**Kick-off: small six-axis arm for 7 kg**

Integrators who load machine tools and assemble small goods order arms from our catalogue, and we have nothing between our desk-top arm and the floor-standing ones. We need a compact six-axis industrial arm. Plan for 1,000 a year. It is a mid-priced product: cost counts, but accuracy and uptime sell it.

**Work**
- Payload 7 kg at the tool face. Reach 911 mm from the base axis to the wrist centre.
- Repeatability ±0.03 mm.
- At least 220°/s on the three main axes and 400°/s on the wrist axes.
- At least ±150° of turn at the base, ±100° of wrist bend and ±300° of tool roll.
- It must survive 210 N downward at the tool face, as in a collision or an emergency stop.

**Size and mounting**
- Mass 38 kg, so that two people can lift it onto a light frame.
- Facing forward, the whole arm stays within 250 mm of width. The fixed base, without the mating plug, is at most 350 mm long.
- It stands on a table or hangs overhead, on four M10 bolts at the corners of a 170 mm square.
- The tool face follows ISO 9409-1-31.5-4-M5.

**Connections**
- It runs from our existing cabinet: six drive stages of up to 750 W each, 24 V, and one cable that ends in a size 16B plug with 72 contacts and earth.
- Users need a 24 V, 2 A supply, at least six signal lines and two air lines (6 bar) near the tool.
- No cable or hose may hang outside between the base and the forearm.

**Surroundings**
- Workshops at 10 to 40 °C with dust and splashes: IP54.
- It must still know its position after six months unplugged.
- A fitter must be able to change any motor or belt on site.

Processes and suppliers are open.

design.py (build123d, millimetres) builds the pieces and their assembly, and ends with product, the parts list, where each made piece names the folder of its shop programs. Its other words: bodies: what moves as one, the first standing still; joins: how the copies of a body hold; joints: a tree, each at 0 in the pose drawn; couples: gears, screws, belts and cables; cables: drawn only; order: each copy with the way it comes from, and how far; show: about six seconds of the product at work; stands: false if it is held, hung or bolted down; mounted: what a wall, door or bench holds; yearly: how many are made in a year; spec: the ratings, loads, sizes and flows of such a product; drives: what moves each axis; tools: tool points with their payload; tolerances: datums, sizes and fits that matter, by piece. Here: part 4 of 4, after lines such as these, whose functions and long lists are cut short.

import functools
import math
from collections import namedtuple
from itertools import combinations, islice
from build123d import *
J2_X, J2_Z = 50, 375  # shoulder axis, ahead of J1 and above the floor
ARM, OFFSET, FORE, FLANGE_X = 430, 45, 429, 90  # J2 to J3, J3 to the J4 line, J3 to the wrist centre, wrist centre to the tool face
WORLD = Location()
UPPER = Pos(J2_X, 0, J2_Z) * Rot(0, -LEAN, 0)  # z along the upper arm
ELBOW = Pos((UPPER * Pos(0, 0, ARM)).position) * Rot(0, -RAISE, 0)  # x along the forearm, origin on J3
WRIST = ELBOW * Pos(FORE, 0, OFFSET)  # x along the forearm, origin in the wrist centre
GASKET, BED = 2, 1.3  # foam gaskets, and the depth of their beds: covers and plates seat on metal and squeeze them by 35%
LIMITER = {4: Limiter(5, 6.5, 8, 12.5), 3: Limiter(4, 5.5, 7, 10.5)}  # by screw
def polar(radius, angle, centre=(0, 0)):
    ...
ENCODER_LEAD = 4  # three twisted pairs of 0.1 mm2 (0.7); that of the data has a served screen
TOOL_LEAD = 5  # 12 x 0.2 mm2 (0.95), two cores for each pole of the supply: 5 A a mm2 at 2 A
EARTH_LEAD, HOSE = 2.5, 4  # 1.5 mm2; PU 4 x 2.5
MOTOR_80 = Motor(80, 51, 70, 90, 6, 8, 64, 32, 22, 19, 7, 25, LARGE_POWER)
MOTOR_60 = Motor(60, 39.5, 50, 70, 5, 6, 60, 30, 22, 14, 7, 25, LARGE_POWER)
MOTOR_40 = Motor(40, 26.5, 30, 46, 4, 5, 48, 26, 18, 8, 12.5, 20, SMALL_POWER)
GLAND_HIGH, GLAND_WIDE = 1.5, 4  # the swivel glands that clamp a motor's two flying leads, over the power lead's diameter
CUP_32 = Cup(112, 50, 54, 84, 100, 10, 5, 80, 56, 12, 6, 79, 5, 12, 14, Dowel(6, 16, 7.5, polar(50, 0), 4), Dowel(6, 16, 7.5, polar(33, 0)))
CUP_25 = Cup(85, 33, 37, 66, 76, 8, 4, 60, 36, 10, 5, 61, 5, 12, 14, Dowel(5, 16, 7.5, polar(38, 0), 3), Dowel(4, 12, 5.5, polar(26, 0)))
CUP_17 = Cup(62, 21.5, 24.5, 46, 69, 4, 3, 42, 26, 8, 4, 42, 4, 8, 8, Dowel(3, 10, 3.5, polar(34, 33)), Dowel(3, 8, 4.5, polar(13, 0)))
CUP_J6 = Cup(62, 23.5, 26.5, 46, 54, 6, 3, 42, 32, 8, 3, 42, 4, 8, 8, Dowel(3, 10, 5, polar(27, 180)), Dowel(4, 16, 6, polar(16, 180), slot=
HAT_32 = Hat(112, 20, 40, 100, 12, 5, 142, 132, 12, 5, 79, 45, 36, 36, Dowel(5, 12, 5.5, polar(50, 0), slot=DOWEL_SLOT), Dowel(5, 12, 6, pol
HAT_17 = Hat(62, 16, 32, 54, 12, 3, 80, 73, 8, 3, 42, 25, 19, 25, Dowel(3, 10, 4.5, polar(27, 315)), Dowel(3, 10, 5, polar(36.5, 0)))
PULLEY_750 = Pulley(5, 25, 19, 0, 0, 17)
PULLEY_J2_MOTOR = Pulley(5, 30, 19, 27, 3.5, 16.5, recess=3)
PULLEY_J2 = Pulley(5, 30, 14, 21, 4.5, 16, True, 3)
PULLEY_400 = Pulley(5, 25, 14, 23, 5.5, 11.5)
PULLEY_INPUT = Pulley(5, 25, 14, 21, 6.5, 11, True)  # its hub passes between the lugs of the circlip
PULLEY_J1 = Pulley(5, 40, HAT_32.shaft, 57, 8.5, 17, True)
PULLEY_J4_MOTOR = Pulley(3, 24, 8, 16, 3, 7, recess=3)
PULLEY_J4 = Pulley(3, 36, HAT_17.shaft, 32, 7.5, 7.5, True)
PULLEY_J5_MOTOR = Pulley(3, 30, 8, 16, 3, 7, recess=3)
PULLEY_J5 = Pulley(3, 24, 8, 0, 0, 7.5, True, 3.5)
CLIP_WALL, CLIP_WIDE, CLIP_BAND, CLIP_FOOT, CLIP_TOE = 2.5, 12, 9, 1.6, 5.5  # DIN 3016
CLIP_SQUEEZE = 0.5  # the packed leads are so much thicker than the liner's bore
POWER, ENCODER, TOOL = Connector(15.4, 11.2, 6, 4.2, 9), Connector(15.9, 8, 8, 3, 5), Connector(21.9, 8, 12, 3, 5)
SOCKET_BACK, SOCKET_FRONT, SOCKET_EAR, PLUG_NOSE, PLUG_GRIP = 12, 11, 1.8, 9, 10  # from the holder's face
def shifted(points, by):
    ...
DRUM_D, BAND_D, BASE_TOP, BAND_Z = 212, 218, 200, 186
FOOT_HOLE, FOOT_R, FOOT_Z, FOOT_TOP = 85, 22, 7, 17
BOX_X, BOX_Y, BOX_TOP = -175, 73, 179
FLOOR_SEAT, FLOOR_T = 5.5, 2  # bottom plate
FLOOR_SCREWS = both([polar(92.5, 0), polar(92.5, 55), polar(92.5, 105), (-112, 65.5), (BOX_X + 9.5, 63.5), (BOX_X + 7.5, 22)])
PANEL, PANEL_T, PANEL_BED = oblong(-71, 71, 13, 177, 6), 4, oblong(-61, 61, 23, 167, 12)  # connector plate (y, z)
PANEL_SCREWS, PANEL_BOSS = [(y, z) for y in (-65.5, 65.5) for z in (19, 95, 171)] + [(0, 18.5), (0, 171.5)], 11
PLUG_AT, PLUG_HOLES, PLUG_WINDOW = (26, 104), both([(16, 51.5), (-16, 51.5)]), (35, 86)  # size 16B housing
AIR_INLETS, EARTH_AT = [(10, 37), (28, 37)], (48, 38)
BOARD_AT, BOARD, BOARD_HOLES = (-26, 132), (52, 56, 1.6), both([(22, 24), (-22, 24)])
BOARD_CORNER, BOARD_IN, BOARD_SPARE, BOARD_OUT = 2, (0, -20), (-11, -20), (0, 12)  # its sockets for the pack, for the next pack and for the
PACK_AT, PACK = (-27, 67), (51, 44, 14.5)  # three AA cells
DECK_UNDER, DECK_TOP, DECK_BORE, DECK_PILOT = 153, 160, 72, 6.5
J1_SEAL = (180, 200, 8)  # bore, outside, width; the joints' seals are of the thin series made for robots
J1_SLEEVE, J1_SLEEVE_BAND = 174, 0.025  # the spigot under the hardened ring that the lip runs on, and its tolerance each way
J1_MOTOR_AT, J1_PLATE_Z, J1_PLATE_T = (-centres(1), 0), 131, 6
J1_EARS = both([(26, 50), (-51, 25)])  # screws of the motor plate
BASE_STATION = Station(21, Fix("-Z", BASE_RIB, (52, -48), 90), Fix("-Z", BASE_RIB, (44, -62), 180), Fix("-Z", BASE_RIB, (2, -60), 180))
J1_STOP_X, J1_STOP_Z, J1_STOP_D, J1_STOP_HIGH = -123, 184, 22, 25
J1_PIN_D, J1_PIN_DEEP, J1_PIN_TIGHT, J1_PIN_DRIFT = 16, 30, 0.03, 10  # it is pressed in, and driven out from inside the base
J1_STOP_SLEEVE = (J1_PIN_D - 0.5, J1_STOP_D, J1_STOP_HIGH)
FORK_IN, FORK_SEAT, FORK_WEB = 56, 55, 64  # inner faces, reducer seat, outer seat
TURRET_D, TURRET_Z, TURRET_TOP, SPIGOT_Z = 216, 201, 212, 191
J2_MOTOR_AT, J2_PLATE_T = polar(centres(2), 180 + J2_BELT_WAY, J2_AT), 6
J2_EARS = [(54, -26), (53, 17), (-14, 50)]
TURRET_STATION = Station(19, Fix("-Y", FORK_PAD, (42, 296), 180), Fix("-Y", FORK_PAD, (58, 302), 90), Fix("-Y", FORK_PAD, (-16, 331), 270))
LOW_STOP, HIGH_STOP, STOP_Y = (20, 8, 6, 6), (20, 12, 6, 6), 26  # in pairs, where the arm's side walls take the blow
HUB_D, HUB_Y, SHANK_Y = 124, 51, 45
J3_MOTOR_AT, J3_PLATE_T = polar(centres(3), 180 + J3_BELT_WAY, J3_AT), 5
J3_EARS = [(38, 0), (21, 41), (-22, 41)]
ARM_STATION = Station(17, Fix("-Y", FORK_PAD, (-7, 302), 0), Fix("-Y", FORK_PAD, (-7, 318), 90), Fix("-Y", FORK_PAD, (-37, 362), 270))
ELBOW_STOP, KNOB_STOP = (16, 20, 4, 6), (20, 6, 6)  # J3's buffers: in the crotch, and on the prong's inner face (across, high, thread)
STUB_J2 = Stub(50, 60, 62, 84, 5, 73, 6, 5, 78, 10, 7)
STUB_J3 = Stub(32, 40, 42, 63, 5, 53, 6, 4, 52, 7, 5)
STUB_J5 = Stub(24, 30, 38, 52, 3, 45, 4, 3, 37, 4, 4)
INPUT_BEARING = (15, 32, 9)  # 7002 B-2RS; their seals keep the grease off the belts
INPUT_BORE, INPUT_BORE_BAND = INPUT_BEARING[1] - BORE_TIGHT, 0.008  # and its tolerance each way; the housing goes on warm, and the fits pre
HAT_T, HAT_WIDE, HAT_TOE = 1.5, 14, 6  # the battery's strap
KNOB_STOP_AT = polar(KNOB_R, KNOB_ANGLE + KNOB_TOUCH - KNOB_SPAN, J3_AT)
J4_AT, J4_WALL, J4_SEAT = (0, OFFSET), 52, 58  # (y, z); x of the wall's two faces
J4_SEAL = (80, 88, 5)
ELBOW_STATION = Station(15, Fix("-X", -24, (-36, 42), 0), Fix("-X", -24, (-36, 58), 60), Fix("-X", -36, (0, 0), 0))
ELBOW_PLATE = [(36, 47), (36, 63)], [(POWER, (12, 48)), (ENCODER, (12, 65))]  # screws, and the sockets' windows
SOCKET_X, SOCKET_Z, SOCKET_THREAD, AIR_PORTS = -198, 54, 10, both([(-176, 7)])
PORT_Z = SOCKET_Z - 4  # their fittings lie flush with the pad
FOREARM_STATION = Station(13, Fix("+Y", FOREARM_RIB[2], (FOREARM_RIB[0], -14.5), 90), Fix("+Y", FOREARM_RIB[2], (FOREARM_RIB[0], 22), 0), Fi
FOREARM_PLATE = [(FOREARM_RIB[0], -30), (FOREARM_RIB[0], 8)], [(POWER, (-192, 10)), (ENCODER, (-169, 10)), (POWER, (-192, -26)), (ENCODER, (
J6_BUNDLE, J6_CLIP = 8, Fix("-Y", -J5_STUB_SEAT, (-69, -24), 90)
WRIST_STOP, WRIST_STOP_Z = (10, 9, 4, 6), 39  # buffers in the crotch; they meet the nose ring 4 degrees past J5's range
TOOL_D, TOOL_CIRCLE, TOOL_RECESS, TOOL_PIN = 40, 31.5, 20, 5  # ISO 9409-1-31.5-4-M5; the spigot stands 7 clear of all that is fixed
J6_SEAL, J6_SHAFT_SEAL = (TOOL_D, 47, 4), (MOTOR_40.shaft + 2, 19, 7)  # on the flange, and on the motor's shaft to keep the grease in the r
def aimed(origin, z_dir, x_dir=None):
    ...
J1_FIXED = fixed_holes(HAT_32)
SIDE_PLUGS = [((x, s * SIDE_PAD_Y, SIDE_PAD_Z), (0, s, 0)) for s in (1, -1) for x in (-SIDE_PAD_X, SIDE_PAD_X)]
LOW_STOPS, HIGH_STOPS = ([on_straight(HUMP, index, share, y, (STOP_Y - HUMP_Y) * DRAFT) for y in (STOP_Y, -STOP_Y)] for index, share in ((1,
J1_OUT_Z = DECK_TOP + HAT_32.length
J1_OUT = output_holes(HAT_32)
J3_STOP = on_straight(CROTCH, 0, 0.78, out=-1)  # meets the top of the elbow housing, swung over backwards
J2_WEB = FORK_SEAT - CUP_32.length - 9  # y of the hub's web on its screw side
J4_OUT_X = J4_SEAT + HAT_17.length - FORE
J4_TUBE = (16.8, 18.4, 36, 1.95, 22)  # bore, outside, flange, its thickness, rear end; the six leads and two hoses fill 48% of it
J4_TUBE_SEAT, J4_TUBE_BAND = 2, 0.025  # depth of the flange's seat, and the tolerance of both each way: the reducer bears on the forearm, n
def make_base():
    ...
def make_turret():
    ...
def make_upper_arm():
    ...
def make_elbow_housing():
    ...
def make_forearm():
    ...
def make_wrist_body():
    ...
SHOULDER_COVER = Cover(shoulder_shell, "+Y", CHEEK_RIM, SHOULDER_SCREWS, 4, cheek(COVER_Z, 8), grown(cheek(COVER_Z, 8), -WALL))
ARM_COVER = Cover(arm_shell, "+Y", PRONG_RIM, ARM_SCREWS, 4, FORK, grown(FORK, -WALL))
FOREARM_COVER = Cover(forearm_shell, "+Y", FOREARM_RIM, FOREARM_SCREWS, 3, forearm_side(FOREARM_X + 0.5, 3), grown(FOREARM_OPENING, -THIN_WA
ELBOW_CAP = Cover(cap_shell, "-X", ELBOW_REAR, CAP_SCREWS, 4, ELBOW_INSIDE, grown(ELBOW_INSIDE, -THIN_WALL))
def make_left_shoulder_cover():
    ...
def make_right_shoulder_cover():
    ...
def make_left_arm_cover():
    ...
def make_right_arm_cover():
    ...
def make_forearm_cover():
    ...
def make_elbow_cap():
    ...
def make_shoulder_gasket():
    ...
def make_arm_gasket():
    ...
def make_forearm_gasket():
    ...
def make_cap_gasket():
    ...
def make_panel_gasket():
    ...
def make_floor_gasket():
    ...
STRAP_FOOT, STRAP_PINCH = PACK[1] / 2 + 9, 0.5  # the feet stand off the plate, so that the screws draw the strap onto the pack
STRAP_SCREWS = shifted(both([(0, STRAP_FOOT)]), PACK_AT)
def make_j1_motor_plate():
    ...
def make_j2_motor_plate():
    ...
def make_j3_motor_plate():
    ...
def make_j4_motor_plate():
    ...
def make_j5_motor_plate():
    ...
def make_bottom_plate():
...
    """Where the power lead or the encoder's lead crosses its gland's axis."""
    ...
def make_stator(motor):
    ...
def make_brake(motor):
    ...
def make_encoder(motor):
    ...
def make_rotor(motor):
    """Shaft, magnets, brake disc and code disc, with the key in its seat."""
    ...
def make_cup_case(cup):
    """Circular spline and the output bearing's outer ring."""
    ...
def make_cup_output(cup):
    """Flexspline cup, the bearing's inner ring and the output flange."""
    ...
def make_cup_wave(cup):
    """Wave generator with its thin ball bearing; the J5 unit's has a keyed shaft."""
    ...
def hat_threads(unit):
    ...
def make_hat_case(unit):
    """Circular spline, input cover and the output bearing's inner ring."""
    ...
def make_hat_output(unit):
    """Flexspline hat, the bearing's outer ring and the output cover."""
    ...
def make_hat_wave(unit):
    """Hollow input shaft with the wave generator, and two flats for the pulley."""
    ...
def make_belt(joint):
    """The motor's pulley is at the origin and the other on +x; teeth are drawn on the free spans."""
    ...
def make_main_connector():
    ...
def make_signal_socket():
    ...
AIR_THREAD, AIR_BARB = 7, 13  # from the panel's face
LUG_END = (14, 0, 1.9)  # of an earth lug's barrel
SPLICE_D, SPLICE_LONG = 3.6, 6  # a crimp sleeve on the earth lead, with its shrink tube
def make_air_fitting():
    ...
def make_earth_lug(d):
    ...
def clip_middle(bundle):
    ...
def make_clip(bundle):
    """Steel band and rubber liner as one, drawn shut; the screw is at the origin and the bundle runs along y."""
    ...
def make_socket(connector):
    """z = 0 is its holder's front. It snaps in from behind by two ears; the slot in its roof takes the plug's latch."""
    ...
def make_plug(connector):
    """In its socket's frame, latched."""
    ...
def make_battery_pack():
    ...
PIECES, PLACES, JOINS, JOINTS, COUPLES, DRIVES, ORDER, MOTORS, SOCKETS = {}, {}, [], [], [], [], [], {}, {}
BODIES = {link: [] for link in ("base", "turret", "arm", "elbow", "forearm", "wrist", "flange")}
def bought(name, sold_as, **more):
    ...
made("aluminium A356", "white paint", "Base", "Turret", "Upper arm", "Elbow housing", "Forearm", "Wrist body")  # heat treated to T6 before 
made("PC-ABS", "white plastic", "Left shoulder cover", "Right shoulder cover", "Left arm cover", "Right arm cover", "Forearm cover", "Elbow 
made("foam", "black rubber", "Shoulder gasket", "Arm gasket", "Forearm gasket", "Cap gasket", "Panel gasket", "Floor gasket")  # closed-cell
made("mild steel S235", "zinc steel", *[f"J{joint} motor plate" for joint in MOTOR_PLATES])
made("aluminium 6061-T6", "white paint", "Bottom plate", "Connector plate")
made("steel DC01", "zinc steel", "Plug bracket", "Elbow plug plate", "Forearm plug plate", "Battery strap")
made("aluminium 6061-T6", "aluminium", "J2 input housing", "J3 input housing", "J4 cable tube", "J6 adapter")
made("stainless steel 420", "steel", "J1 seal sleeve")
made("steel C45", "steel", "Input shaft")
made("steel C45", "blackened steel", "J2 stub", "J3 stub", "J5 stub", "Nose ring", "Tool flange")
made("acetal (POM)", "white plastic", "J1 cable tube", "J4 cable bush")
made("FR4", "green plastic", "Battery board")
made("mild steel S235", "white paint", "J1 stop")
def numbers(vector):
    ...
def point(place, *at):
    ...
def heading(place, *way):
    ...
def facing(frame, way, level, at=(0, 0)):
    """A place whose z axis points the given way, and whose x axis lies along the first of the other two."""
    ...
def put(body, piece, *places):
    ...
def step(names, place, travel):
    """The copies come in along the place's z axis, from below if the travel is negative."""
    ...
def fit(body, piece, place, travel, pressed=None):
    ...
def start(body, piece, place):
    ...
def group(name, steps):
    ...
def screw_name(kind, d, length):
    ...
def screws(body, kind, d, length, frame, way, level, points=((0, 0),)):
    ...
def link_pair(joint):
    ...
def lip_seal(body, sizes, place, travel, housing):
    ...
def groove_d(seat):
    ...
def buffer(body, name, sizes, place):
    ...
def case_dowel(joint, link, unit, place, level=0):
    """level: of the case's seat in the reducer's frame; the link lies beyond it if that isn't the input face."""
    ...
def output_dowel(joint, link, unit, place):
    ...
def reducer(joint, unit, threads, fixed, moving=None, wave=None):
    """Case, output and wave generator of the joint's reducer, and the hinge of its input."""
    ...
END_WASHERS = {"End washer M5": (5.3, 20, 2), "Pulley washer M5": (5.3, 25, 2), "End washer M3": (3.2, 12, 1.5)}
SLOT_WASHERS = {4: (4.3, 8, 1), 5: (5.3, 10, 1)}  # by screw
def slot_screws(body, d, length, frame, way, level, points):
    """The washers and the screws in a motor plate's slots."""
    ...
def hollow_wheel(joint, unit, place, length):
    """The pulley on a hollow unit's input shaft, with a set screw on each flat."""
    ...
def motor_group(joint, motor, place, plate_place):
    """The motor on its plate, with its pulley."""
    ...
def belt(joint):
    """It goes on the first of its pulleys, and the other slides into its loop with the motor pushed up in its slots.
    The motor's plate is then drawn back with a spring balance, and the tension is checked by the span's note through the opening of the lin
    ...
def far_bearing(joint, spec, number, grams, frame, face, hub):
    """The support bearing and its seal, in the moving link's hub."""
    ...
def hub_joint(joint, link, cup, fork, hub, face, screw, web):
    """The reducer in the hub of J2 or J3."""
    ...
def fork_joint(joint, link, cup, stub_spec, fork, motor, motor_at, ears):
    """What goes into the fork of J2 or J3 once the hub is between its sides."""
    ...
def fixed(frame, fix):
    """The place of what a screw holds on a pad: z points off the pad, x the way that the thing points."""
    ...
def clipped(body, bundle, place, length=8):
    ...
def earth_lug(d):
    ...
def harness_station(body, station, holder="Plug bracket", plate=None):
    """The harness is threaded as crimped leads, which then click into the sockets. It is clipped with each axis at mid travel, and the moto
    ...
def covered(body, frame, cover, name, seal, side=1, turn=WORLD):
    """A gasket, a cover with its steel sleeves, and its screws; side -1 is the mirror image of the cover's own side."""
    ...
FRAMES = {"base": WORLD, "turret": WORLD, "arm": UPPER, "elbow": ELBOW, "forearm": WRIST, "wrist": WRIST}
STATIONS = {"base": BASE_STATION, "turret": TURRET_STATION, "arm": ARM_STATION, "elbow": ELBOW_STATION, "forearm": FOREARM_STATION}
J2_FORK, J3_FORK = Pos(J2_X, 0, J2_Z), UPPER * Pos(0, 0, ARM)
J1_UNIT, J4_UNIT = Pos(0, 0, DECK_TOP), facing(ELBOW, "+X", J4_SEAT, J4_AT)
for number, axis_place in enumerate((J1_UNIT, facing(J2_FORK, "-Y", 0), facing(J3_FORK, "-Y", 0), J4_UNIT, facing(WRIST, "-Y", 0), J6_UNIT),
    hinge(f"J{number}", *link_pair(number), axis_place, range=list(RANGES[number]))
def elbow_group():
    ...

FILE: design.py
def arm_group():
    stop = bought("Knob stop", "steel stop roller {} x {} with polyurethane jacket, tapped M{}".format(*KNOB_STOP), finish="white plastic", grams=9, threads=tapped([(0, 0)], KNOB_STOP[2], 0, KNOB_STOP[1]))
    return group("upper arm", [
        start("arm", "Upper arm", UPPER), *hub_joint(2, "Upper arm-1", CUP_32, J2_FORK, UPPER, HUB_Y, ("Button", 6, 20), J2_WEB), *far_bearing(2, STUB_J2, 6812, 104, UPPER, HUB_Y, "Upper arm-1"),
        buffer("arm", "Elbow buffer", ELBOW_STOP, UPPER * aimed(*J3_STOP)),
        step(put("arm", stop, facing(UPPER, "+Y", -FORK_IN, KNOB_STOP_AT)), facing(UPPER, "+X", 0), 60), screws("arm", "Cap", KNOB_STOP[2], 14, UPPER, "-Y", -FORK_WEB, [KNOB_STOP_AT])])


def turret_group():
    return group("turret", [
        start("turret", "Turret", WORLD), fit("turret", "J1 seal sleeve", Pos(0, 0, SPIGOT_Z), -12, "Turret-1"), output_dowel(1, "Turret-1", HAT_32, J1_UNIT),
        fit("turret", "J1 cable tube", Pos(0, 0, J1_OUT_Z), -13), step(reducer(1, HAT_32, [hat_threads(HAT_32)], J1_UNIT), J1_UNIT, -85),
        screws("turret", "Cap", 5, 30, J1_UNIT, "-Z", HAT_32.neck, J1_OUT), *hollow_wheel(1, HAT_32, J1_UNIT, 6),
        *[buffer("turret", "Low buffer", LOW_STOP, aimed(*stop)) for stop in LOW_STOPS], *[buffer("turret", "High buffer", HIGH_STOP, aimed(*stop)) for stop in HIGH_STOPS]])


# ---------------------------------------------------------------- Connector plate with the encoders' battery; z = 0 is its outer face
PANEL_PLACE = facing(WORLD, "+X", BOX_X - PANEL_T)
STANDOFF, EARTH_STUD = 10, 12
AIR_FITTING = bought("Air fitting", "bulkhead fitting M5 for 4 mm hose, 10 bar: push-in outside, barb inside, with sealing ring and hexagon socket", finish="nickel", grams=3, threads=stud(5, AIR_THREAD))

def panel_group():
    connector = bought("Main connector", "heavy-duty connector 16B, 72 crimp contacts and earth, 250 V 10 A, bulkhead housing with flange gasket", finish="grey paint", grams=260)
    pack = bought("Battery pack", "lithium thionyl chloride pack 3.6 V 7.2 Ah, three AA cells with fuse", finish="blue plastic", grams=60)
    standoffs = put("base", bought("Standoff", f"STANDOFF M3x{STANDOFF}"), *[PANEL_PLACE * Pos(*p) for p in shifted(BOARD_HOLES, BOARD_AT)])
    earth_stud = put("base", bought("Earth stud", f"STUD M5x{EARTH_STUD}"), PANEL_PLACE * Pos(*EARTH_AT))
    lug, earth = earth_lug(5), PANEL_PLACE * Pos(*EARTH_AT, PANEL_T) * Rot(0, 0, 90)  # on a spot left bare of paint
    JOINS.extend([name, "Connector plate-1", "press"] for name in standoffs + earth_stud)
    JOINS.append(["Battery pack-1", "Battery strap-1", "clamp"])
    return group("connector plate", [
        start("base", "Connector plate", PANEL_PLACE), step(standoffs + earth_stud, PANEL_PLACE, -EARTH_STUD - 1),
        fit("base", connector, facing(PANEL_PLACE, "-Z", 0, PLUG_AT), 16), screws("base", "Cap", 4, 8, PANEL_PLACE, "-Z", -4, shifted(PLUG_HOLES, PLUG_AT)),
        step(put("base", AIR_FITTING, *[facing(PANEL_PLACE, "-Z", 0, p) for p in AIR_INLETS]), PANEL_PLACE, -AIR_BARB - 1),
        fit("base", lug, earth, 13), fit("base", bought("Lock nut", "ISO7040 M5"), earth * Pos(0, 0, 1), 12),
        fit("base", "Battery board", PANEL_PLACE * Pos(*BOARD_AT, STANDOFF), 10), screws("base", "Button", 3, 6, PANEL_PLACE, "+Z", STANDOFF + BOARD[2], shifted(BOARD_HOLES, BOARD_AT)),
        fit("base", pack, PANEL_PLACE * Pos(*PACK_AT, PANEL_T), 10), fit("base", "Battery strap", PANEL_PLACE * Pos(*PACK_AT, PANEL_T + STRAP_PINCH) * Rot(0, 0, 90), 20),
        screws("base", "Cap", 4, 6, PANEL_PLACE, "+Z", PANEL_T + STRAP_PINCH + HAT_T, STRAP_SCREWS)])


# ---------------------------------------------------------------- The whole arm, from the base out
def whole_arm():
    flange = J1_PLATE_Z - J1_PLATE_T
    stop, sleeve = Pos(J1_STOP_X, 0, J1_STOP_Z), bought("J1 stop sleeve", "polyurethane tube {} x {} x {}, 90 Shore A".format(*J1_STOP_SLEEVE), finish="white plastic", material="TPU")
    motor_place = Pos(*J1_MOTOR_AT, flange) * Rot(0, 0, 180)
    motor = group("J1 motor", motor_group(1, MOTOR_80, motor_place, facing(WORLD, "-Z", J1_PLATE_Z, J1_MOTOR_AT)))
    return [
        start("base", "Base", WORLD), lip_seal("base", J1_SEAL, facing(WORLD, "-Z", BASE_TOP), -9, "Base-1"),
        case_dowel(1, "Base-1", HAT_32, J1_UNIT), step(turret_group(), WORLD, 90), screws("base", "Cap", 5, 16, WORLD, "-Z", DECK_UNDER, J1_FIXED),
        belt(1), step(motor, WORLD, -160), *slot_screws("base", 5, 16, WORLD, "-Z", flange, shifted(J1_EARS, J1_MOTOR_AT)),
        fit("base", "J1 stop", stop, J1_PIN_DEEP + 1, "Base-1"), fit("base", sleeve, stop, J1_STOP_HIGH + 1, "J1 stop-1"), *[fit("base", screw_name("Set", 6, 6), aimed(*plug), 7) for plug in SIDE_PLUGS],
        step(arm_group(), UPPER, 140), *fork_joint(2, "Turret-1", CUP_32, STUB_J2, J2_FORK, MOTOR_80, (J2_MOTOR_AT[0] - J2_X, J2_MOTOR_AT[1] - J2_Z), J2_EARS),
        step(elbow_group(), UPPER, 140), *fork_joint(3, "Upper arm-1", CUP_25, STUB_J3, J3_FORK, MOTOR_60, (J3_MOTOR_AT[0], J3_MOTOR_AT[1] - ARM), J3_EARS),
        *[each for body in ("base", "turret", "arm") for each in harness_station(body, STATIONS[body])],
        *harness_station("elbow", ELBOW_STATION, "Elbow plug plate", ELBOW_PLATE), *harness_station("forearm", FOREARM_STATION, "Forearm plug plate", FOREARM_PLATE),
        *clipped("forearm", J6_BUNDLE, fixed(WRIST, J6_CLIP), 6)]


def covers_and_plates():
    under = FLOOR_SEAT - FLOOR_T
    return [
        *covered("turret", WORLD, SHOULDER_COVER, "Left shoulder cover", "Shoulder gasket"), *covered("turret", WORLD, SHOULDER_COVER, "Right shoulder cover", "Shoulder gasket", -1),
        *covered("arm", UPPER, ARM_COVER, "Left arm cover", "Arm gasket"), *covered("arm", UPPER, ARM_COVER, "Right arm cover", "Arm gasket", -1),
        *covered("forearm", WRIST, FOREARM_COVER, "Forearm cover", "Forearm gasket"), *covered("forearm", WRIST, FOREARM_COVER, "Forearm cover", "Forearm gasket", -1, Rot(180, 0, 0)),
        *covered("elbow", ELBOW, ELBOW_CAP, "Elbow cap", "Cap gasket"),
        fit("base", "Panel gasket", facing(WORLD, "+X", BOX_X + (BED - GASKET) / 2), -10), step(panel_group(), PANEL_PLACE, -30), screws("base", "Button", 4, 10, PANEL_PLACE, "-Z", 0, PANEL_SCREWS),
        fit("base", "Floor gasket", Pos(0, 0, FLOOR_SEAT + (BED - GASKET) / 2), -10), fit("base", "Bottom plate", Pos(0, 0, under), -10), screws("base", "Button", 4, 8, WORLD, "-Z", under, FLOOR_SCREWS)]


ORDER.extend(whole_arm())

# ================================================================ The harness
Stop = namedtuple("Stop", "body at along", defaults=[None])
Lead = namedtuple("Lead", "d finish link")  # link: where it leaves the bundle, after that link's clip
LEADS = {f"J{joint} {kind}": Lead(d, finish, link_pair(min(joint, 5))[0]) for joint, (motor, _) in sorted(MOTORS.items())
         for kind, d, finish in (("power", motor.lead, "orange rubber"), ("encoder", ENCODER_LEAD, "green rubber"))}
LEADS.update({"tool": Lead(TOOL_LEAD, "grey rubber", "forearm"), "left air": Lead(HOSE, "blue plastic", "forearm"), "right air": Lead(HOSE, "blue plastic", "forearm"),
              "earth": Lead(EARTH_LEAD, "yellow rubber", "forearm")})
INSERT_BACK = 14  # of the main connector, from the plate's outer face


def run(body, *points):
    return [Stop(body, point(FRAMES[body], *p)) for p in points]


def straight(body, start, end):
    return [stop._replace(along=heading(FRAMES[body], *(Vector(end) - start).normalized())) for stop in run(body, start, end)]


def held(body, place, at, way):
    return [Stop(body, point(place, *at), heading(place, *way))]


def in_clip(body, fix, bundle, way):
    x, _, z = clip_middle(bundle)
    return [stop for s in (-1, 1) for stop in held(body, fixed(FRAMES[body], fix), (x, s * way * CLIP_WIDE / 2, z), (0, way, 0))]


def steered(way):
    """A free stop takes the direction of the circle through it and its two neighbours."""
    legs = [b.at - a.at for a, b in zip(way, way[1:])]
    return [stop._replace(along=stop.along or (a / a.length**2 + b / b.length**2).normalized()) for stop, a, b in zip(way, legs[:1] + legs, legs + legs[-1:])]


# The bundle's way to each link's clip. It is clipped on both sides of J1 to J4 and twists in the run between, by under 360 degrees a metre: for that it makes a turn under J1's tube,
# one round J3's stub, one in the elbow's cap and one in the forearm's neck. It passes J4's tube straight and on its axis. Its first loop in the base lets the connector plate be drawn out.
THROUGH_J4 = held("elbow", ELBOW, (J4_TUBE[4] - 8, *J4_AT), (1, 0, 0)) + held("forearm", WRIST, (J4_OUT_X + 18, 0, 0), (1, 0, 0))
LEGS = {
    "base": run("base", (-104, 53, 82), (-55, 57, 58), (22, 68, 46), (67, 41, 42), (89, 1, 45), (82, -18, 46)),
    "turret": run("base", (18, -19, 53), (-2, 7, 60), (9, 52, 68), (56, 48, 71), (57, -1, 75), (24, -14, 91), (0, 0, 124))
    + run("turret", (0, 0, 165), (-1, 3, 186), (2, 1, 199), (43, -49, 229), (44, -59, 238), (29, -79, 270)),
    "arm": run("turret", (37, -85, 340), (45, -75, 358)) + run("arm", (1, -49, 1), (6, -25, 21), (10, -21, 81), (-5, -19, 161), (-11, -40, 206), (-1, -71, 241), (6, -76, 273)),
    "elbow": run("arm", (17, -82, 354), (28, -85, 410), (13, -84, 443), (-26, -83, 450), (-41, -91, 411), (-15, -95, 395), (3, -91, 405), (5, -68, 428)) + run("elbow", (-4, -40, 2), (-20, -25, 9)),
    "forearm": run("elbow", (-45, -20, 68), (-65, -16, 70), (-80, -12, 46), (-61, -6, 20), (-26, 0, 28)) + THROUGH_J4
    + run("forearm", (-292, 12, 0), (-277, 15, 11), (-267, 0, 30), (-266, -31, 21), (-265, -31, -26), (-263, -9, -28), (-255, 5, -16), (-242, 7, -5)),
}
CLIP_WAYS = {"base": -1, "turret": -1, "arm": 1, "elbow": -1, "forearm": 1}


def packed(places, bundle):
    """The leads' places across a clip, as complex numbers: pushed apart, and in by the liner."""
    for _ in range(300):
        for a, b in combinations(places, 2):
            gap = places[b] - places[a]
            push = gap * max((LEADS[a].d + LEADS[b].d) / 2 / abs(gap) - 1, 0) / 2
            places[a], places[b] = places[a] - push, places[b] + push
        places = {name: at * min(1, (bundle - LEADS[name].d) / 2 / abs(at)) for name, at in places.items()}
    return places


def laid():
    """Each lead's way in the bundle, and where the earth lead leaves each clip."""
    legs = {link: way + in_clip(link, STATIONS[link].clip, STATIONS[link].bundle, CLIP_WAYS[link]) for link, way in LEGS.items()}
    middle, across, ways, clipped_at = iter(steered(sum(legs.values(), []))), Vector(0, 0, 1), {name: [] for name in LEADS}, {}
    places = {name: complex(*polar(2.5 * math.sqrt(k + 0.5), 100 * k)) for k, name in enumerate(reversed(LEADS))}
    for link, leg in legs.items():
        places = packed(places, STATIONS[link].bundle + CLIP_SQUEEZE)
        for stop in islice(middle, len(leg)):
            across = (across - stop.along * across.dot(stop.along)).normalized()
            for name, at in places.items():
                ways[name].append(stop._replace(at=stop.at + across * at.real + stop.along.cross(across) * at.imag))
        clipped_at[link] = ways["earth"][-1]
        places = {name: at for name, at in places.items() if LEADS[name].link != link}
    return ways, clipped_at


def in_j6_clip(name):
    aside = heading(WRIST, 0, 0, 1) * (J6_BUNDLE + CLIP_SQUEEZE - LEADS[name].d) / 2 * (1 if "encoder" in name else -1)
    return [stop._replace(at=stop.at + aside) for stop in in_clip("forearm", J6_CLIP, J6_BUNDLE, 1)]


# From the link's clip to the lead's socket or barb, and from the splices on the earth lead to the links' lugs
BRANCHES = {
    "J1 power": run("base", (36, -24, 50)),
    "J1 encoder": run("base", (39, -37, 52)),
    "J2 power": run("turret", (24, -94, 330), (40, -91, 379), (-1, -76, 405), (-21, -74, 361)),
    "J2 encoder": run("turret", (24, -73, 337), (0, -81, 362), (-24, -82, 347)),
    "J3 power": run("arm", (24, -70, 337), (34, -71, 379), (-10, -76, 399)),
    "J3 encoder": run("arm", (16, -92, 337), (-9, -94, 368), (-37, -86, 371)),
    "J4 power": run("elbow", (-26, -25, 67), (-4, -19, 76), (5, 4, 58)),
    "J4 encoder": run("elbow", (-29, -32, 71), (16, -20, 75), (18, 2, 66)),
    "J5 power": run("forearm", (-182, 11, -10), (-189, 37, -17), (-210, 56, 14), (-204, 28, 29)),
    "J5 encoder": run("forearm", (-173, 16, -29), (-162, 24, -26), (-156, 25, 2), (-163, 14, 11)),
    "J6 power": run("forearm", (-181, 28, 8), (-182, 58, -3), (-197, 45, -35)),
    "J6 encoder": run("forearm", (-186, 9, -2), (-178, 11, -8), (-172, 8, -18)),
    "tool": run("forearm", (-177, 29, 23), (-183, 52, 19), (-193, 56, -14), (-188, 31, -25)),
    "left air": run("forearm", (-186, 2, 6)),
    "right air": run("forearm", (-177, -7, 27)),
}
SPURS = {
    "base": run("base", (19, -42, 48), (17, -51, 55)),
    "turret": run("turret", (21, -69, 322), (54, -71, 327)),
    "arm": run("arm", (25, -80, 335), (9, -68, 351)),
    "elbow": run("elbow", (-30, 0, 72), (-17, -3, 85), (-16, -17, 86)),
    "forearm": run("forearm", (-199, 6, 3), (-161, 9, 27)),
}
# The motors' flying leads: the gland's swivel, and the way from there to the plug; and the tool's lead from its plug to the signal socket.
# Those of J6 make one turn in the wrist and one round J5's stub, like a clock spring, before they reach their clip.
FLYING = {
    "J1 power": (95, run("base", (-112, -43, 45), (-87, -58, 48))),
    "J1 encoder": (80, run("base", (-112, -33, 27), (-86, -58, 41), (-63, -68, 47))),
    "J2 power": (170, run("turret", (-57, -53, 265), (-52, -66, 260), (-29, -81, 256), (-16, -83, 262))),
    "J2 encoder": (195, run("turret", (-36, -74, 262), (-29, -79, 274))),
    "J3 power": (170, run("arm", (-52, -46, 263), (-40, -66, 275))),
    "J3 encoder": (150, run("arm", (-53, -61, 259), (-48, -78, 292))),
    "J4 power": (180, run("elbow", (-58, -15, -1), (-82, 0, 28))),
    "J4 encoder": (205, run("elbow", (-85, 7, 28), (-84, 9, 37))),
    "J5 power": (235, run("forearm", (-151, -54, 22), (-185, -56, 13))),
    "J5 encoder": (215, run("forearm", (-157, -58, 16))),
    "J6 power": (260, run("wrist", (-19, -23, 27), (9, -23, 30), (16, -24, 7), (6, -30, -6))
                 + run("forearm", (-7, -49, -5), (-14, -57, 5), (-10, -60, 23), (10, -59, 29), (29, -51, 6), (19, -59, -26), (-9, -60, -28))
                 + in_j6_clip("J6 power") + run("forearm", (-121, -54, -25), (-156, -60, -28), (-184, -56, -26))),
    "J6 encoder": (285, run("wrist", (-35, -21, 23), (-3, -17, 33), (31, -23, 11), (20, -23, -9), (3, -26, -10))
                   + run("forearm", (-8, -47, 1), (-6, -57, 15), (15, -60, 23), (29, -57, 3), (13, -57, -20), (-13, -57, -20))
                   + in_j6_clip("J6 encoder") + run("forearm", (-126, -59, -17), (-161, -56, -24))),
}
PIGTAIL = run("forearm", (-182, -54, -2), (-184, -58, 6), (-189, -54, 21)) + straight("forearm", (-192, -40, 27), (-195, -17, 27)) + run("forearm", (-197, -5, 32))
IN_BUNDLE, EARTH_IN_CLIP = laid()
SPLICES = {link: stop._replace(at=stop.at + stop.along) for link, stop in EARTH_IN_CLIP.items() if link != "forearm"}
SPLICE = bought("Earth splice", "parallel crimp splice for two leads of 1.5 mm2, under shrink tube", finish="tin", material="copper")
ORDER.extend(step(put(link, SPLICE, aimed(stop.at, stop.along)), fixed(FRAMES[link], STATIONS[link].clip), 80) for link, stop in SPLICES.items())
ORDER.extend(covers_and_plates())
FACES = {name: face for link in STATIONS for name, face in zip([name for name, lead in LEADS.items() if lead.link == link], SOCKETS[link])}


def cable(d, finish, way):
    return {"d": d, "finish": finish, "through": [[body, numbers(at), numbers(along)] for body, at, along in steered(way)]}


def off_panel(at, level, way=1):
    return held("base", PANEL_PLACE, (*at, level), (0, 0, way))


def at_insert(row, column, way=1):
    return off_panel((PLUG_AT[0] + 5 * column, PLUG_AT[1] + 13 * (row - 2.5)), INSERT_BACK, way)


def at_socket(name):
    return held(LEADS[name].link, FACES[name], (0, 0, -SOCKET_BACK), (0, 0, 1))


def at_plug(name, way=-1):
    return held(LEADS[name].link, FACES[name], (0, 0, SOCKET_FRONT + PLUG_GRIP), (0, 0, way))


def at_lug(link):
    return held(link, fixed(FRAMES[link], STATIONS[link].earth), LUG_END, (-1, 0, 0))


def from_gland(joint, encoder, swivel):
    motor, place = MOTORS[joint]
    out = Vector(0, *polar(1, 90 - swivel))
    return held(link_pair(joint)[0], place, Vector(gland_at(motor, encoder)) + out * (motor.lead + GLAND_WIDE) / 2, out)


def under_pad(x, y, z):
    return held("forearm", WRIST, (x, y, z), (0, 0, 1))


def lead(name, *parts):
    return cable(*LEADS[name][:2], sum(parts, []))


def motor_leads(joint, encoder):
    name = f"J{joint} {'encoder' if encoder else 'power'}"
    swivel, way = FLYING[name]
    return [lead(name, at_insert(joint - 1, 2 * encoder - 1), IN_BUNDLE[name], BRANCHES[name], at_socket(name)), lead(name, from_gland(joint, encoder, swivel), way, at_plug(name))]


def behind_panel(*points):
    return [Stop("base", point(PANEL_PLACE, *p)) for p in points]


BOARD_TOP = STANDOFF + BOARD[2] + 6  # of its sockets
PACK_PLUG, ENCODER_PLUG = shifted([BOARD_IN, BOARD_OUT], BOARD_AT)
CABLES = [
    *[each for joint in sorted(MOTORS) for encoder in (False, True) for each in motor_leads(joint, encoder)],
    lead("tool", at_insert(3, 2.5), IN_BUNDLE["tool"], BRANCHES["tool"], at_socket("tool")), lead("tool", at_plug("tool", 1), PIGTAIL, under_pad(SOCKET_X, 0, SOCKET_Z - SOCKET_THREAD)),
    *[lead(name, off_panel(inlet, AIR_BARB), behind_panel((inlet[0] / 2 + 42, 58, 66)), IN_BUNDLE[name][1:], BRANCHES[name], under_pad(*port, PORT_Z - AIR_BARB))
      for name, inlet, port in zip(("left air", "right air"), AIR_INLETS, AIR_PORTS)],
    lead("earth", at_insert(2, 2.5), IN_BUNDLE["earth"], SPURS["forearm"], at_lug("forearm")),
    *[lead("earth", [splice], SPURS[link], at_lug(link)) for link, splice in SPLICES.items()],
    lead("earth", at_insert(4, 2.5), behind_panel((EARTH_AT[0] - 4, 112, 27), (EARTH_AT[0], 84, 17)), held("base", PANEL_PLACE, (EARTH_AT[0], EARTH_AT[1] + LUG_END[0], PANEL_T + LUG_END[2]), (0, -1, 0))),
    *[cable(1.3, finish, behind_panel((PACK_AT[0] + 15 + side, PACK_AT[1] + PACK[1] / 2, PANEL_T + 8), (PACK_PLUG[0] + 6 + side, PACK_PLUG[1] - 9, 25)) + off_panel((PACK_PLUG[0] + side, PACK_PLUG[1]), BOARD_TOP, -1))
      for side, finish in ((-1, "red rubber"), (1, "black rubber"))],
    cable(4, "grey rubber", off_panel(ENCODER_PLUG, BOARD_TOP) + behind_panel((-6, ENCODER_PLUG[1] - 3, 38)) + at_insert(5.25, -2.5, -1)),
]


def copies(name, piece):
    return [place * piece for place in PLACES[name]]


if __name__ == "__main__":
    assembly = Compound(children=[
        *copies("Base", make_base()),  # Base
        *copies("Turret", make_turret()),  # Turret
        *copies("Upper arm", make_upper_arm()),  # Upper arm
        *copies("Elbow housing", make_elbow_housing()),  # Elbow housing
        *copies("Forearm", make_forearm()),  # Forearm
        *copies("Wrist body", make_wrist_body()),  # Wrist body
        *copies("Left shoulder cover", make_left_shoulder_cover()),  # Left shoulder cover
        *copies("Right shoulder cover", make_right_shoulder_cover()),  # Right shoulder cover
        *copies("Left arm cover", make_left_arm_cover()),  # Left arm cover
        *copies("Right arm cover", make_right_arm_cover()),  # Right arm cover
        *copies("Forearm cover", make_forearm_cover()),  # Forearm cover
        *copies("Elbow cap", make_elbow_cap()),  # Elbow cap
        *copies("Shoulder gasket", make_shoulder_gasket()),  # Shoulder gasket
        *copies("Arm gasket", make_arm_gasket()),  # Arm gasket
        *copies("Forearm gasket", make_forearm_gasket()),  # Forearm gasket
        *copies("Cap gasket", make_cap_gasket()),  # Cap gasket
        *copies("Panel gasket", make_panel_gasket()),  # Panel gasket
        *copies("Floor gasket", make_floor_gasket()),  # Floor gasket
        *copies("J1 motor plate", make_j1_motor_plate()),  # J1 motor plate
        *copies("J2 motor plate", make_j2_motor_plate()),  # J2 motor plate
        *copies("J3 motor plate", make_j3_motor_plate()),  # J3 motor plate
        *copies("J4 motor plate", make_j4_motor_plate()),  # J4 motor plate
        *copies("J5 motor plate", make_j5_motor_plate()),  # J5 motor plate
        *copies("Bottom plate", make_bottom_plate()),  # Bottom plate
        *copies("Connector plate", make_connector_plate()),  # Connector plate
        *copies("Plug bracket", make_plug_bracket()),  # Plug bracket
        *copies("Elbow plug plate", make_elbow_plug_plate()),  # Elbow plug plate
        *copies("Forearm plug plate", make_forearm_plug_plate()),  # Forearm plug plate
        *copies("Battery strap", make_battery_strap()),  # Battery strap
        *copies("J2 input housing", make_j2_input_housing()),  # J2 input housing
        *copies("J3 input housing", make_j3_input_housing()),  # J3 input housing
        *copies("J4 cable tube", make_j4_cable_tube()),  # J4 cable tube
        *copies("J6 adapter", make_j6_adapter()),  # J6 adapter
        *copies("J1 seal sleeve", make_j1_seal_sleeve()),  # J1 seal sleeve
        *copies("Input shaft", make_input_shaft()),  # Input shaft
        *copies("J2 stub", make_j2_stub()),  # J2 stub
        *copies("J3 stub", make_j3_stub()),  # J3 stub
        *copies("J5 stub", make_j5_stub()),  # J5 stub
        *copies("Nose ring", make_nose_ring()),  # Nose ring
        *copies("Tool flange", make_tool_flange()),  # Tool flange
        *copies("J1 cable tube", make_j1_cable_tube()),  # J1 cable tube
        *copies("J4 cable bush", make_j4_cable_bush()),  # J4 cable bush
        *copies("J1 stop", make_j1_stop()),  # J1 stop
        *copies("Battery board", make_battery_board()),  # Battery board
        *copies("Air fitting", make_air_fitting()),  # Air fitting
        *copies("Battery pack", make_battery_pack()),  # Battery pack
        *copies("Bearing 7002 inner ring", make_inner_ring(*INPUT_BEARING)),  # Bearing 7002 inner ring
        *copies("Bearing 7002 outer ring", make_outer_ring(*INPUT_BEARING)),  # Bearing 7002 outer ring
        *copies("Bearing 6706 inner ring", make_inner_ring(STUB_J5.seat, STUB_J5.outer, STUB_J5.width)),  # Bearing 6706 inner ring
        *copies("Bearing 6706 outer ring", make_outer_ring(STUB_J5.seat, STUB_J5.outer, STUB_J5.width)),  # Bearing 6706 outer ring
        *copies("Bearing 6808 inner ring", make_inner_ring(STUB_J3.seat, STUB_J3.outer, STUB_J3.width)),  # Bearing 6808 inner ring
        *copies("Bearing 6808 outer ring", make_outer_ring(STUB_J3.seat, STUB_J3.outer, STUB_J3.width)),  # Bearing 6808 outer ring
        *copies("Bearing 6812 inner ring", make_inner_ring(STUB_J2.seat, STUB_J2.outer, STUB_J2.width)),  # Bearing 6812 inner ring
        *copies("Bearing 6812 outer ring", make_outer_ring(STUB_J2.seat, STUB_J2.outer, STUB_J2.width)),  # Bearing 6812 outer ring
        *copies("Circlip 32", make_circlip()),  # Circlip 32
        *copies("Cover sleeve M3", make_limiter(*LIMITER[3])),  # Cover sleeve M3
        *copies("Cover sleeve M4", make_limiter(*LIMITER[4])),  # Cover sleeve M4
        *copies("Dowel 3x8", make_dowel(3, 8)),  # Dowel 3x8
        *copies("Dowel 3x10", make_dowel(3, 10)),  # Dowel 3x10
        *copies("Dowel 4x12", make_dowel(4, 12)),  # Dowel 4x12
        *copies("Dowel 4x16", make_dowel(4, 16)),  # Dowel 4x16
        *copies("Dowel 5x12", make_dowel(5, 12)),  # Dowel 5x12
        *copies("Dowel 6x16", make_dowel(6, 16)),  # Dowel 6x16
        *copies("Earth lug M4", make_earth_lug(4)),  # Earth lug M4
        *copies("Earth lug M5", make_earth_lug(5)),  # Earth lug M5
        *copies("Earth splice", make_ring(EARTH_LEAD, SPLICE_D, SPLICE_LONG)),  # Earth splice
        *copies("Earth stud", make_clinch_stud(5, EARTH_STUD)),  # Earth stud
        *copies("Elbow buffer", make_buffer(*ELBOW_STOP)),  # Elbow buffer
        *copies("Encoder plug", make_plug(ENCODER)),  # Encoder plug
        *copies("Encoder socket", make_socket(ENCODER)),  # Encoder socket
        *copies("End washer M3", make_ring(*END_WASHERS["End washer M3"])),  # End washer M3
        *copies("End washer M5", make_ring(*END_WASHERS["End washer M5"])),  # End washer M5
        *copies("Harness clip 8", make_clip(J6_BUNDLE)),  # Harness clip 8
        *copies("Harness clip 13", make_clip(FOREARM_STATION.bundle)),  # Harness clip 13
        *copies("Harness clip 15", make_clip(ELBOW_STATION.bundle)),  # Harness clip 15
        *copies("Harness clip 17", make_clip(ARM_STATION.bundle)),  # Harness clip 17
        *copies("Harness clip 19", make_clip(TURRET_STATION.bundle)),  # Harness clip 19
        *copies("Harness clip 21", make_clip(BASE_STATION.bundle)),  # Harness clip 21
        *copies("High buffer", make_buffer(*HIGH_STOP)),  # High buffer
        *copies("J1 belt", make_belt(1)),  # J1 belt
        *copies("J1 pulley", make_pulley(PULLEY_J1)),  # J1 pulley
        *copies("J1 reducer case", make_hat_case(HAT_32)),  # J1 reducer case
        *copies("J1 reducer output", make_hat_output(HAT_32)),  # J1 reducer output
        *copies("J1 stop sleeve", make_ring(*J1_STOP_SLEEVE)),  # J1 stop sleeve
        *copies("J1 wave generator", make_hat_wave(HAT_32)),  # J1 wave generator
        *copies("J2 X ring", make_x_ring(CUP_32)),  # J2 X ring
        *copies("J2 belt", make_belt(2)),  # J2 belt
        *copies("J2 motor pulley", make_pulley(PULLEY_J2_MOTOR)),  # J2 motor pulley
        *copies("J2 pulley", make_pulley(PULLEY_J2)),  # J2 pulley
        *copies("J2 reducer case", make_cup_case(CUP_32)),  # J2 reducer case
        *copies("J2 reducer output", make_cup_output(CUP_32)),  # J2 reducer output
        *copies("J2 wave generator", make_cup_wave(CUP_32)),  # J2 wave generator
        *copies("J3 X ring", make_x_ring(CUP_25)),  # J3 X ring
        *copies("J3 belt", make_belt(3)),  # J3 belt
        *copies("J3 reducer case", make_cup_case(CUP_25)),  # J3 reducer case
        *copies("J3 reducer output", make_cup_output(CUP_25)),  # J3 reducer output
        *copies("J3 wave generator", make_cup_wave(CUP_25)),  # J3 wave generator
        *copies("J4 belt", make_belt(4)),  # J4 belt
        *copies("J4 motor pulley", make_pulley(PULLEY_J4_MOTOR)),  # J4 motor pulley
        *copies("J4 pulley", make_pulley(PULLEY_J4)),  # J4 pulley
        *copies("J4 reducer case", make_hat_case(HAT_17)),  # J4 reducer case
        *copies("J4 reducer output", make_hat_output(HAT_17)),  # J4 reducer output
        *copies("J4 wave generator", make_hat_wave(HAT_17)),  # J4 wave generator
        *copies("J5 X ring", make_x_ring(CUP_17)),  # J5 X ring
        *copies("J5 belt", make_belt(5)),  # J5 belt
        *copies("J5 motor pulley", make_pulley(PULLEY_J5_MOTOR)),  # J5 motor pulley
        *copies("J5 reducer case", make_cup_case(CUP_17)),  # J5 reducer case

        *copies("J5 reducer output", make_cup_output(CUP_17)),  # J5 reducer output
        *copies("J5 wave generator", make_cup_wave(CUP_17)),  # J5 wave generator
        *copies("J6 reducer case", make_cup_case(CUP_J6)),  # J6 reducer case
        *copies("J6 reducer output", make_cup_output(CUP_J6)),  # J6 reducer output
        *copies("J6 wave generator", make_cup_wave(CUP_J6)),  # J6 wave generator
        *copies("Key 5x5x10", make_key()),  # Key 5x5x10
        *copies("Knob stop", make_knob_stop()),  # Knob stop
        *copies("Large motor pulley", make_pulley(PULLEY_750)),  # Large motor pulley
        *copies("Lock nut", make_lock_nut()),  # Lock nut
        *copies("Low buffer", make_buffer(*LOW_STOP)),  # Low buffer
        *copies("Main connector", make_main_connector()),  # Main connector
        *copies("Medium motor pulley", make_pulley(PULLEY_400)),  # Medium motor pulley
        *copies("Medium pulley", make_pulley(PULLEY_INPUT)),  # Medium pulley
        *copies("Motor 100 W brake", make_brake(MOTOR_40)),  # Motor 100 W brake
        *copies("Motor 100 W encoder", make_encoder(MOTOR_40)),  # Motor 100 W encoder
        *copies("Motor 100 W rotor", make_rotor(MOTOR_40)),  # Motor 100 W rotor
        *copies("Motor 100 W stator", make_stator(MOTOR_40)),  # Motor 100 W stator
        *copies("Motor 400 W brake", make_brake(MOTOR_60)),  # Motor 400 W brake
        *copies("Motor 400 W encoder", make_encoder(MOTOR_60)),  # Motor 400 W encoder
        *copies("Motor 400 W rotor", make_rotor(MOTOR_60)),  # Motor 400 W rotor
        *copies("Motor 400 W stator", make_stator(MOTOR_60)),  # Motor 400 W stator
        *copies("Motor 750 W brake", make_brake(MOTOR_80)),  # Motor 750 W brake
        *copies("Motor 750 W encoder", make_encoder(MOTOR_80)),  # Motor 750 W encoder
        *copies("Motor 750 W rotor", make_rotor(MOTOR_80)),  # Motor 750 W rotor
        *copies("Motor 750 W stator", make_stator(MOTOR_80)),  # Motor 750 W stator
        *copies("O ring 44", make_o_ring(groove_d(CUP_J6.mouth))),  # O ring 44
        *copies("O ring 60", make_o_ring(groove_d(CUP_J6.d))),  # O ring 60
        *copies("O ring 64", make_o_ring(groove_d(CUP_25.mouth))),  # O ring 64
        *copies("O ring 82", make_o_ring(groove_d(CUP_32.mouth))),  # O ring 82
        *copies("Power plug", make_plug(POWER)),  # Power plug
        *copies("Power socket", make_socket(POWER)),  # Power socket
        *copies("Pull dowel 5x16", make_pull_dowel(CUP_25.case_pin)),  # Pull dowel 5x16
        *copies("Pull dowel 6x16", make_pull_dowel(CUP_32.case_pin)),  # Pull dowel 6x16
        *copies("Pulley washer M5", make_ring(*END_WASHERS["Pulley washer M5"])),  # Pulley washer M5
        *copies("Seal 10x19x7", make_lip_seal(*J6_SHAFT_SEAL)),  # Seal 10x19x7
        *copies("Seal 30x37x4", make_lip_seal(STUB_J5.seat, STUB_J5.outer, STUB_J5.seal)),  # Seal 30x37x4
        *copies("Seal 40x47x4", make_lip_seal(*J6_SEAL)),  # Seal 40x47x4
        *copies("Seal 40x52x5", make_lip_seal(STUB_J3.seat, STUB_J3.outer, STUB_J3.seal)),  # Seal 40x52x5
        *copies("Seal 60x78x7", make_lip_seal(STUB_J2.seat, STUB_J2.outer, STUB_J2.seal)),  # Seal 60x78x7
        *copies("Seal 80x88x5", make_lip_seal(*J4_SEAL)),  # Seal 80x88x5
        *copies("Seal 180x200x8", make_lip_seal(*J1_SEAL)),  # Seal 180x200x8
        *copies("Signal socket", make_signal_socket()),  # Signal socket
        *copies("Slot washer M4", make_ring(*SLOT_WASHERS[4])),  # Slot washer M4
        *copies("Slot washer M5", make_ring(*SLOT_WASHERS[5])),  # Slot washer M5
        *copies("Small pulley", make_pulley(PULLEY_J5)),  # Small pulley
        *copies("Standoff", make_ring(3, 4.2, STANDOFF)),  # Standoff
        *copies("Tool plug", make_plug(TOOL)),  # Tool plug
        *copies("Tool socket", make_socket(TOOL)),  # Tool socket
        *copies("Wrist buffer", make_buffer(*WRIST_STOP)),  # Wrist buffer
        *copies("Black cap screw M3x16", make_cap_screw(3, 16)),  # Black cap screw M3x16
        *copies("Button screw M3x6", make_button_screw(3, 6)),  # Button screw M3x6
        *copies("Button screw M3x10", make_button_screw(3, 10)),  # Button screw M3x10
        *copies("Button screw M4x8", make_button_screw(4, 8)),  # Button screw M4x8
        *copies("Button screw M4x10", make_button_screw(4, 10)),  # Button screw M4x10
        *copies("Button screw M5x10", make_button_screw(5, 10)),  # Button screw M5x10
        *copies("Button screw M5x16", make_button_screw(5, 16)),  # Button screw M5x16
        *copies("Button screw M6x20", make_button_screw(6, 20)),  # Button screw M6x20
        *copies("Cap screw M3x8", make_cap_screw(3, 8)),  # Cap screw M3x8
        *copies("Cap screw M3x10", make_cap_screw(3, 10)),  # Cap screw M3x10
        *copies("Cap screw M3x12", make_cap_screw(3, 12)),  # Cap screw M3x12
        *copies("Cap screw M3x25", make_cap_screw(3, 25)),  # Cap screw M3x25
        *copies("Cap screw M3x40", make_cap_screw(3, 40)),  # Cap screw M3x40
        *copies("Cap screw M4x6", make_cap_screw(4, 6)),  # Cap screw M4x6
        *copies("Cap screw M4x8", make_cap_screw(4, 8)),  # Cap screw M4x8
        *copies("Cap screw M4x10", make_cap_screw(4, 10)),  # Cap screw M4x10
        *copies("Cap screw M4x12", make_cap_screw(4, 12)),  # Cap screw M4x12
        *copies("Cap screw M4x25", make_cap_screw(4, 25)),  # Cap screw M4x25
        *copies("Cap screw M5x12", make_cap_screw(5, 12)),  # Cap screw M5x12
        *copies("Cap screw M5x14", make_cap_screw(5, 14)),  # Cap screw M5x14
        *copies("Cap screw M5x16", make_cap_screw(5, 16)),  # Cap screw M5x16
        *copies("Cap screw M5x25", make_cap_screw(5, 25)),  # Cap screw M5x25
        *copies("Cap screw M5x30", make_cap_screw(5, 30)),  # Cap screw M5x30
        *copies("Cap screw M6x14", make_cap_screw(6, 14)),  # Cap screw M6x14
        *copies("Set screw M3x4", make_set_screw(3, 4)),  # Set screw M3x4
        *copies("Set screw M5x6", make_set_screw(5, 6)),  # Set screw M5x6
        *copies("Set screw M6x6", make_set_screw(6, 6)),  # Set screw M6x6
    ])

product = {
    "name": "Six-axis industrial arm, 7 kg, 911 mm",
    "yearly": 1000,
    "pieces": PIECES,
    "bodies": BODIES,
    "joins": JOINS,
    "tolerances": {"Turret": {"features": [{"at": [0, 0, TURRET_Z - 1], "d": J1_SLEEVE, "size": [-J1_SLEEVE_BAND, J1_SLEEVE_BAND]}]},
                   **{f"J{joint} input housing": {"features": [{"at": [0, 0, INPUT_END + INPUT_BEARING[2]], "d": INPUT_BORE, "size": [-INPUT_BORE_BAND, INPUT_BORE_BAND]}]} for joint in (2, 3)},
                   "Forearm": {"features": [{"at": [J4_OUT_X + J4_TUBE_SEAT, 0, J4_TUBE[2] / 2 - 1], "place": J4_TUBE_BAND}]},
                   "J4 cable tube": {"features": [{"at": [J4_TUBE[2] / 2 - 1, 0, J4_TUBE[3]], "place": J4_TUBE_BAND}]}},
    "joints": JOINTS,
    "couples": COUPLES,
    "drives": DRIVES,
    "tools": [{"on": "Tool flange-1", "at": numbers(point(WRIST, FLANGE_X, 0, 0)), "payload_kg": 7}],
    # Rails, all from the controller's cabinet through the main connector (10 A contacts: six for each orange lead, four for each green one, twelve for the tool; the encoders' screens end on its earth rail).
    # Each motor's two leads end in sockets on the link that carries it (J6's on the forearm), where its flying leads are plugged in under a cover.
    #   310 V DC link: one servo driver a motor, by its orange lead. J1, J2: 750 W, 4.2 A; J3: 400 W, 2.6 A; J4, J5, J6: 100 W, 1 A.
    #     The drivers limit them to 6.3, 7, 3, 1.9, 1.8 and 1.5 A, which gives the peak torques and spares the reducers.
    #   24 V, 2.2 A: the six brakes, one output each, on two more cores of the orange leads. The cabinet's stop button cuts the drivers' torque and this rail.
    #   5 V, 0.6 A: the six absolute encoders, each by its green lead from its driver.
    #   3.6 V, 0.3 mA: battery pack, red and black leads, battery board, grey lead, and two cores of each green lead, which are spliced to it behind the connector
    #   24 V, 2 A: the tool's inputs and outputs, by a grey lead and a plug to the signal socket on the forearm. Two blue hoses bring air at 6 bar to the ports beside it.
    #   Earth: one yellow lead to the connector plate's stud, and one through the arm to a lug on each link up to the forearm (0.02 ohm).
    #     The earth core of J6's flying lead bonds the wrist, and is bridged to the forearm's lug at its socket (0.06 ohm in all)
    "cables": CABLES,
    "order": ORDER,
    "show": [
        {"move": {"J1": -60, "J2": -55, "J3": -10, "J5": -42}, "seconds": 1.3},
        {"move": {"J2": -72, "J3": -8, "J5": -27, "J6": 90}, "seconds": 0.7},
        {"move": {"J2": -30, "J3": 10, "J5": -70}, "seconds": 0.7},
        {"move": {"J1": 115, "J4": 90, "J5": 60, "J6": -180}, "seconds": 1.5},
        {"move": {"J2": -65, "J3": 20, "J4": 0, "J5": -62}, "seconds": 0.8},
        {"move": {"J1": 0, "J2": 0, "J3": 0, "J5": 0, "J6": 0}, "seconds": 1.3},
    ],
    "stands": False,
    "mounted": ["Base-1"],
    "spec": {"grams": 38000, "ip": 54, "mates": [["Tool flange-1", f"PCD {TOOL_CIRCLE}"], ["Base-1", f"holes {2 * FOOT_HOLE}"]],
             "loads": [{"on": "Tool flange-1", "newtons": 210, "way": [0, 0, -1], "at": numbers(point(WRIST, FLANGE_X, 0, 0))}]},  # for strength: the payload at 3 g, in a collision or a stop on the brakes
}
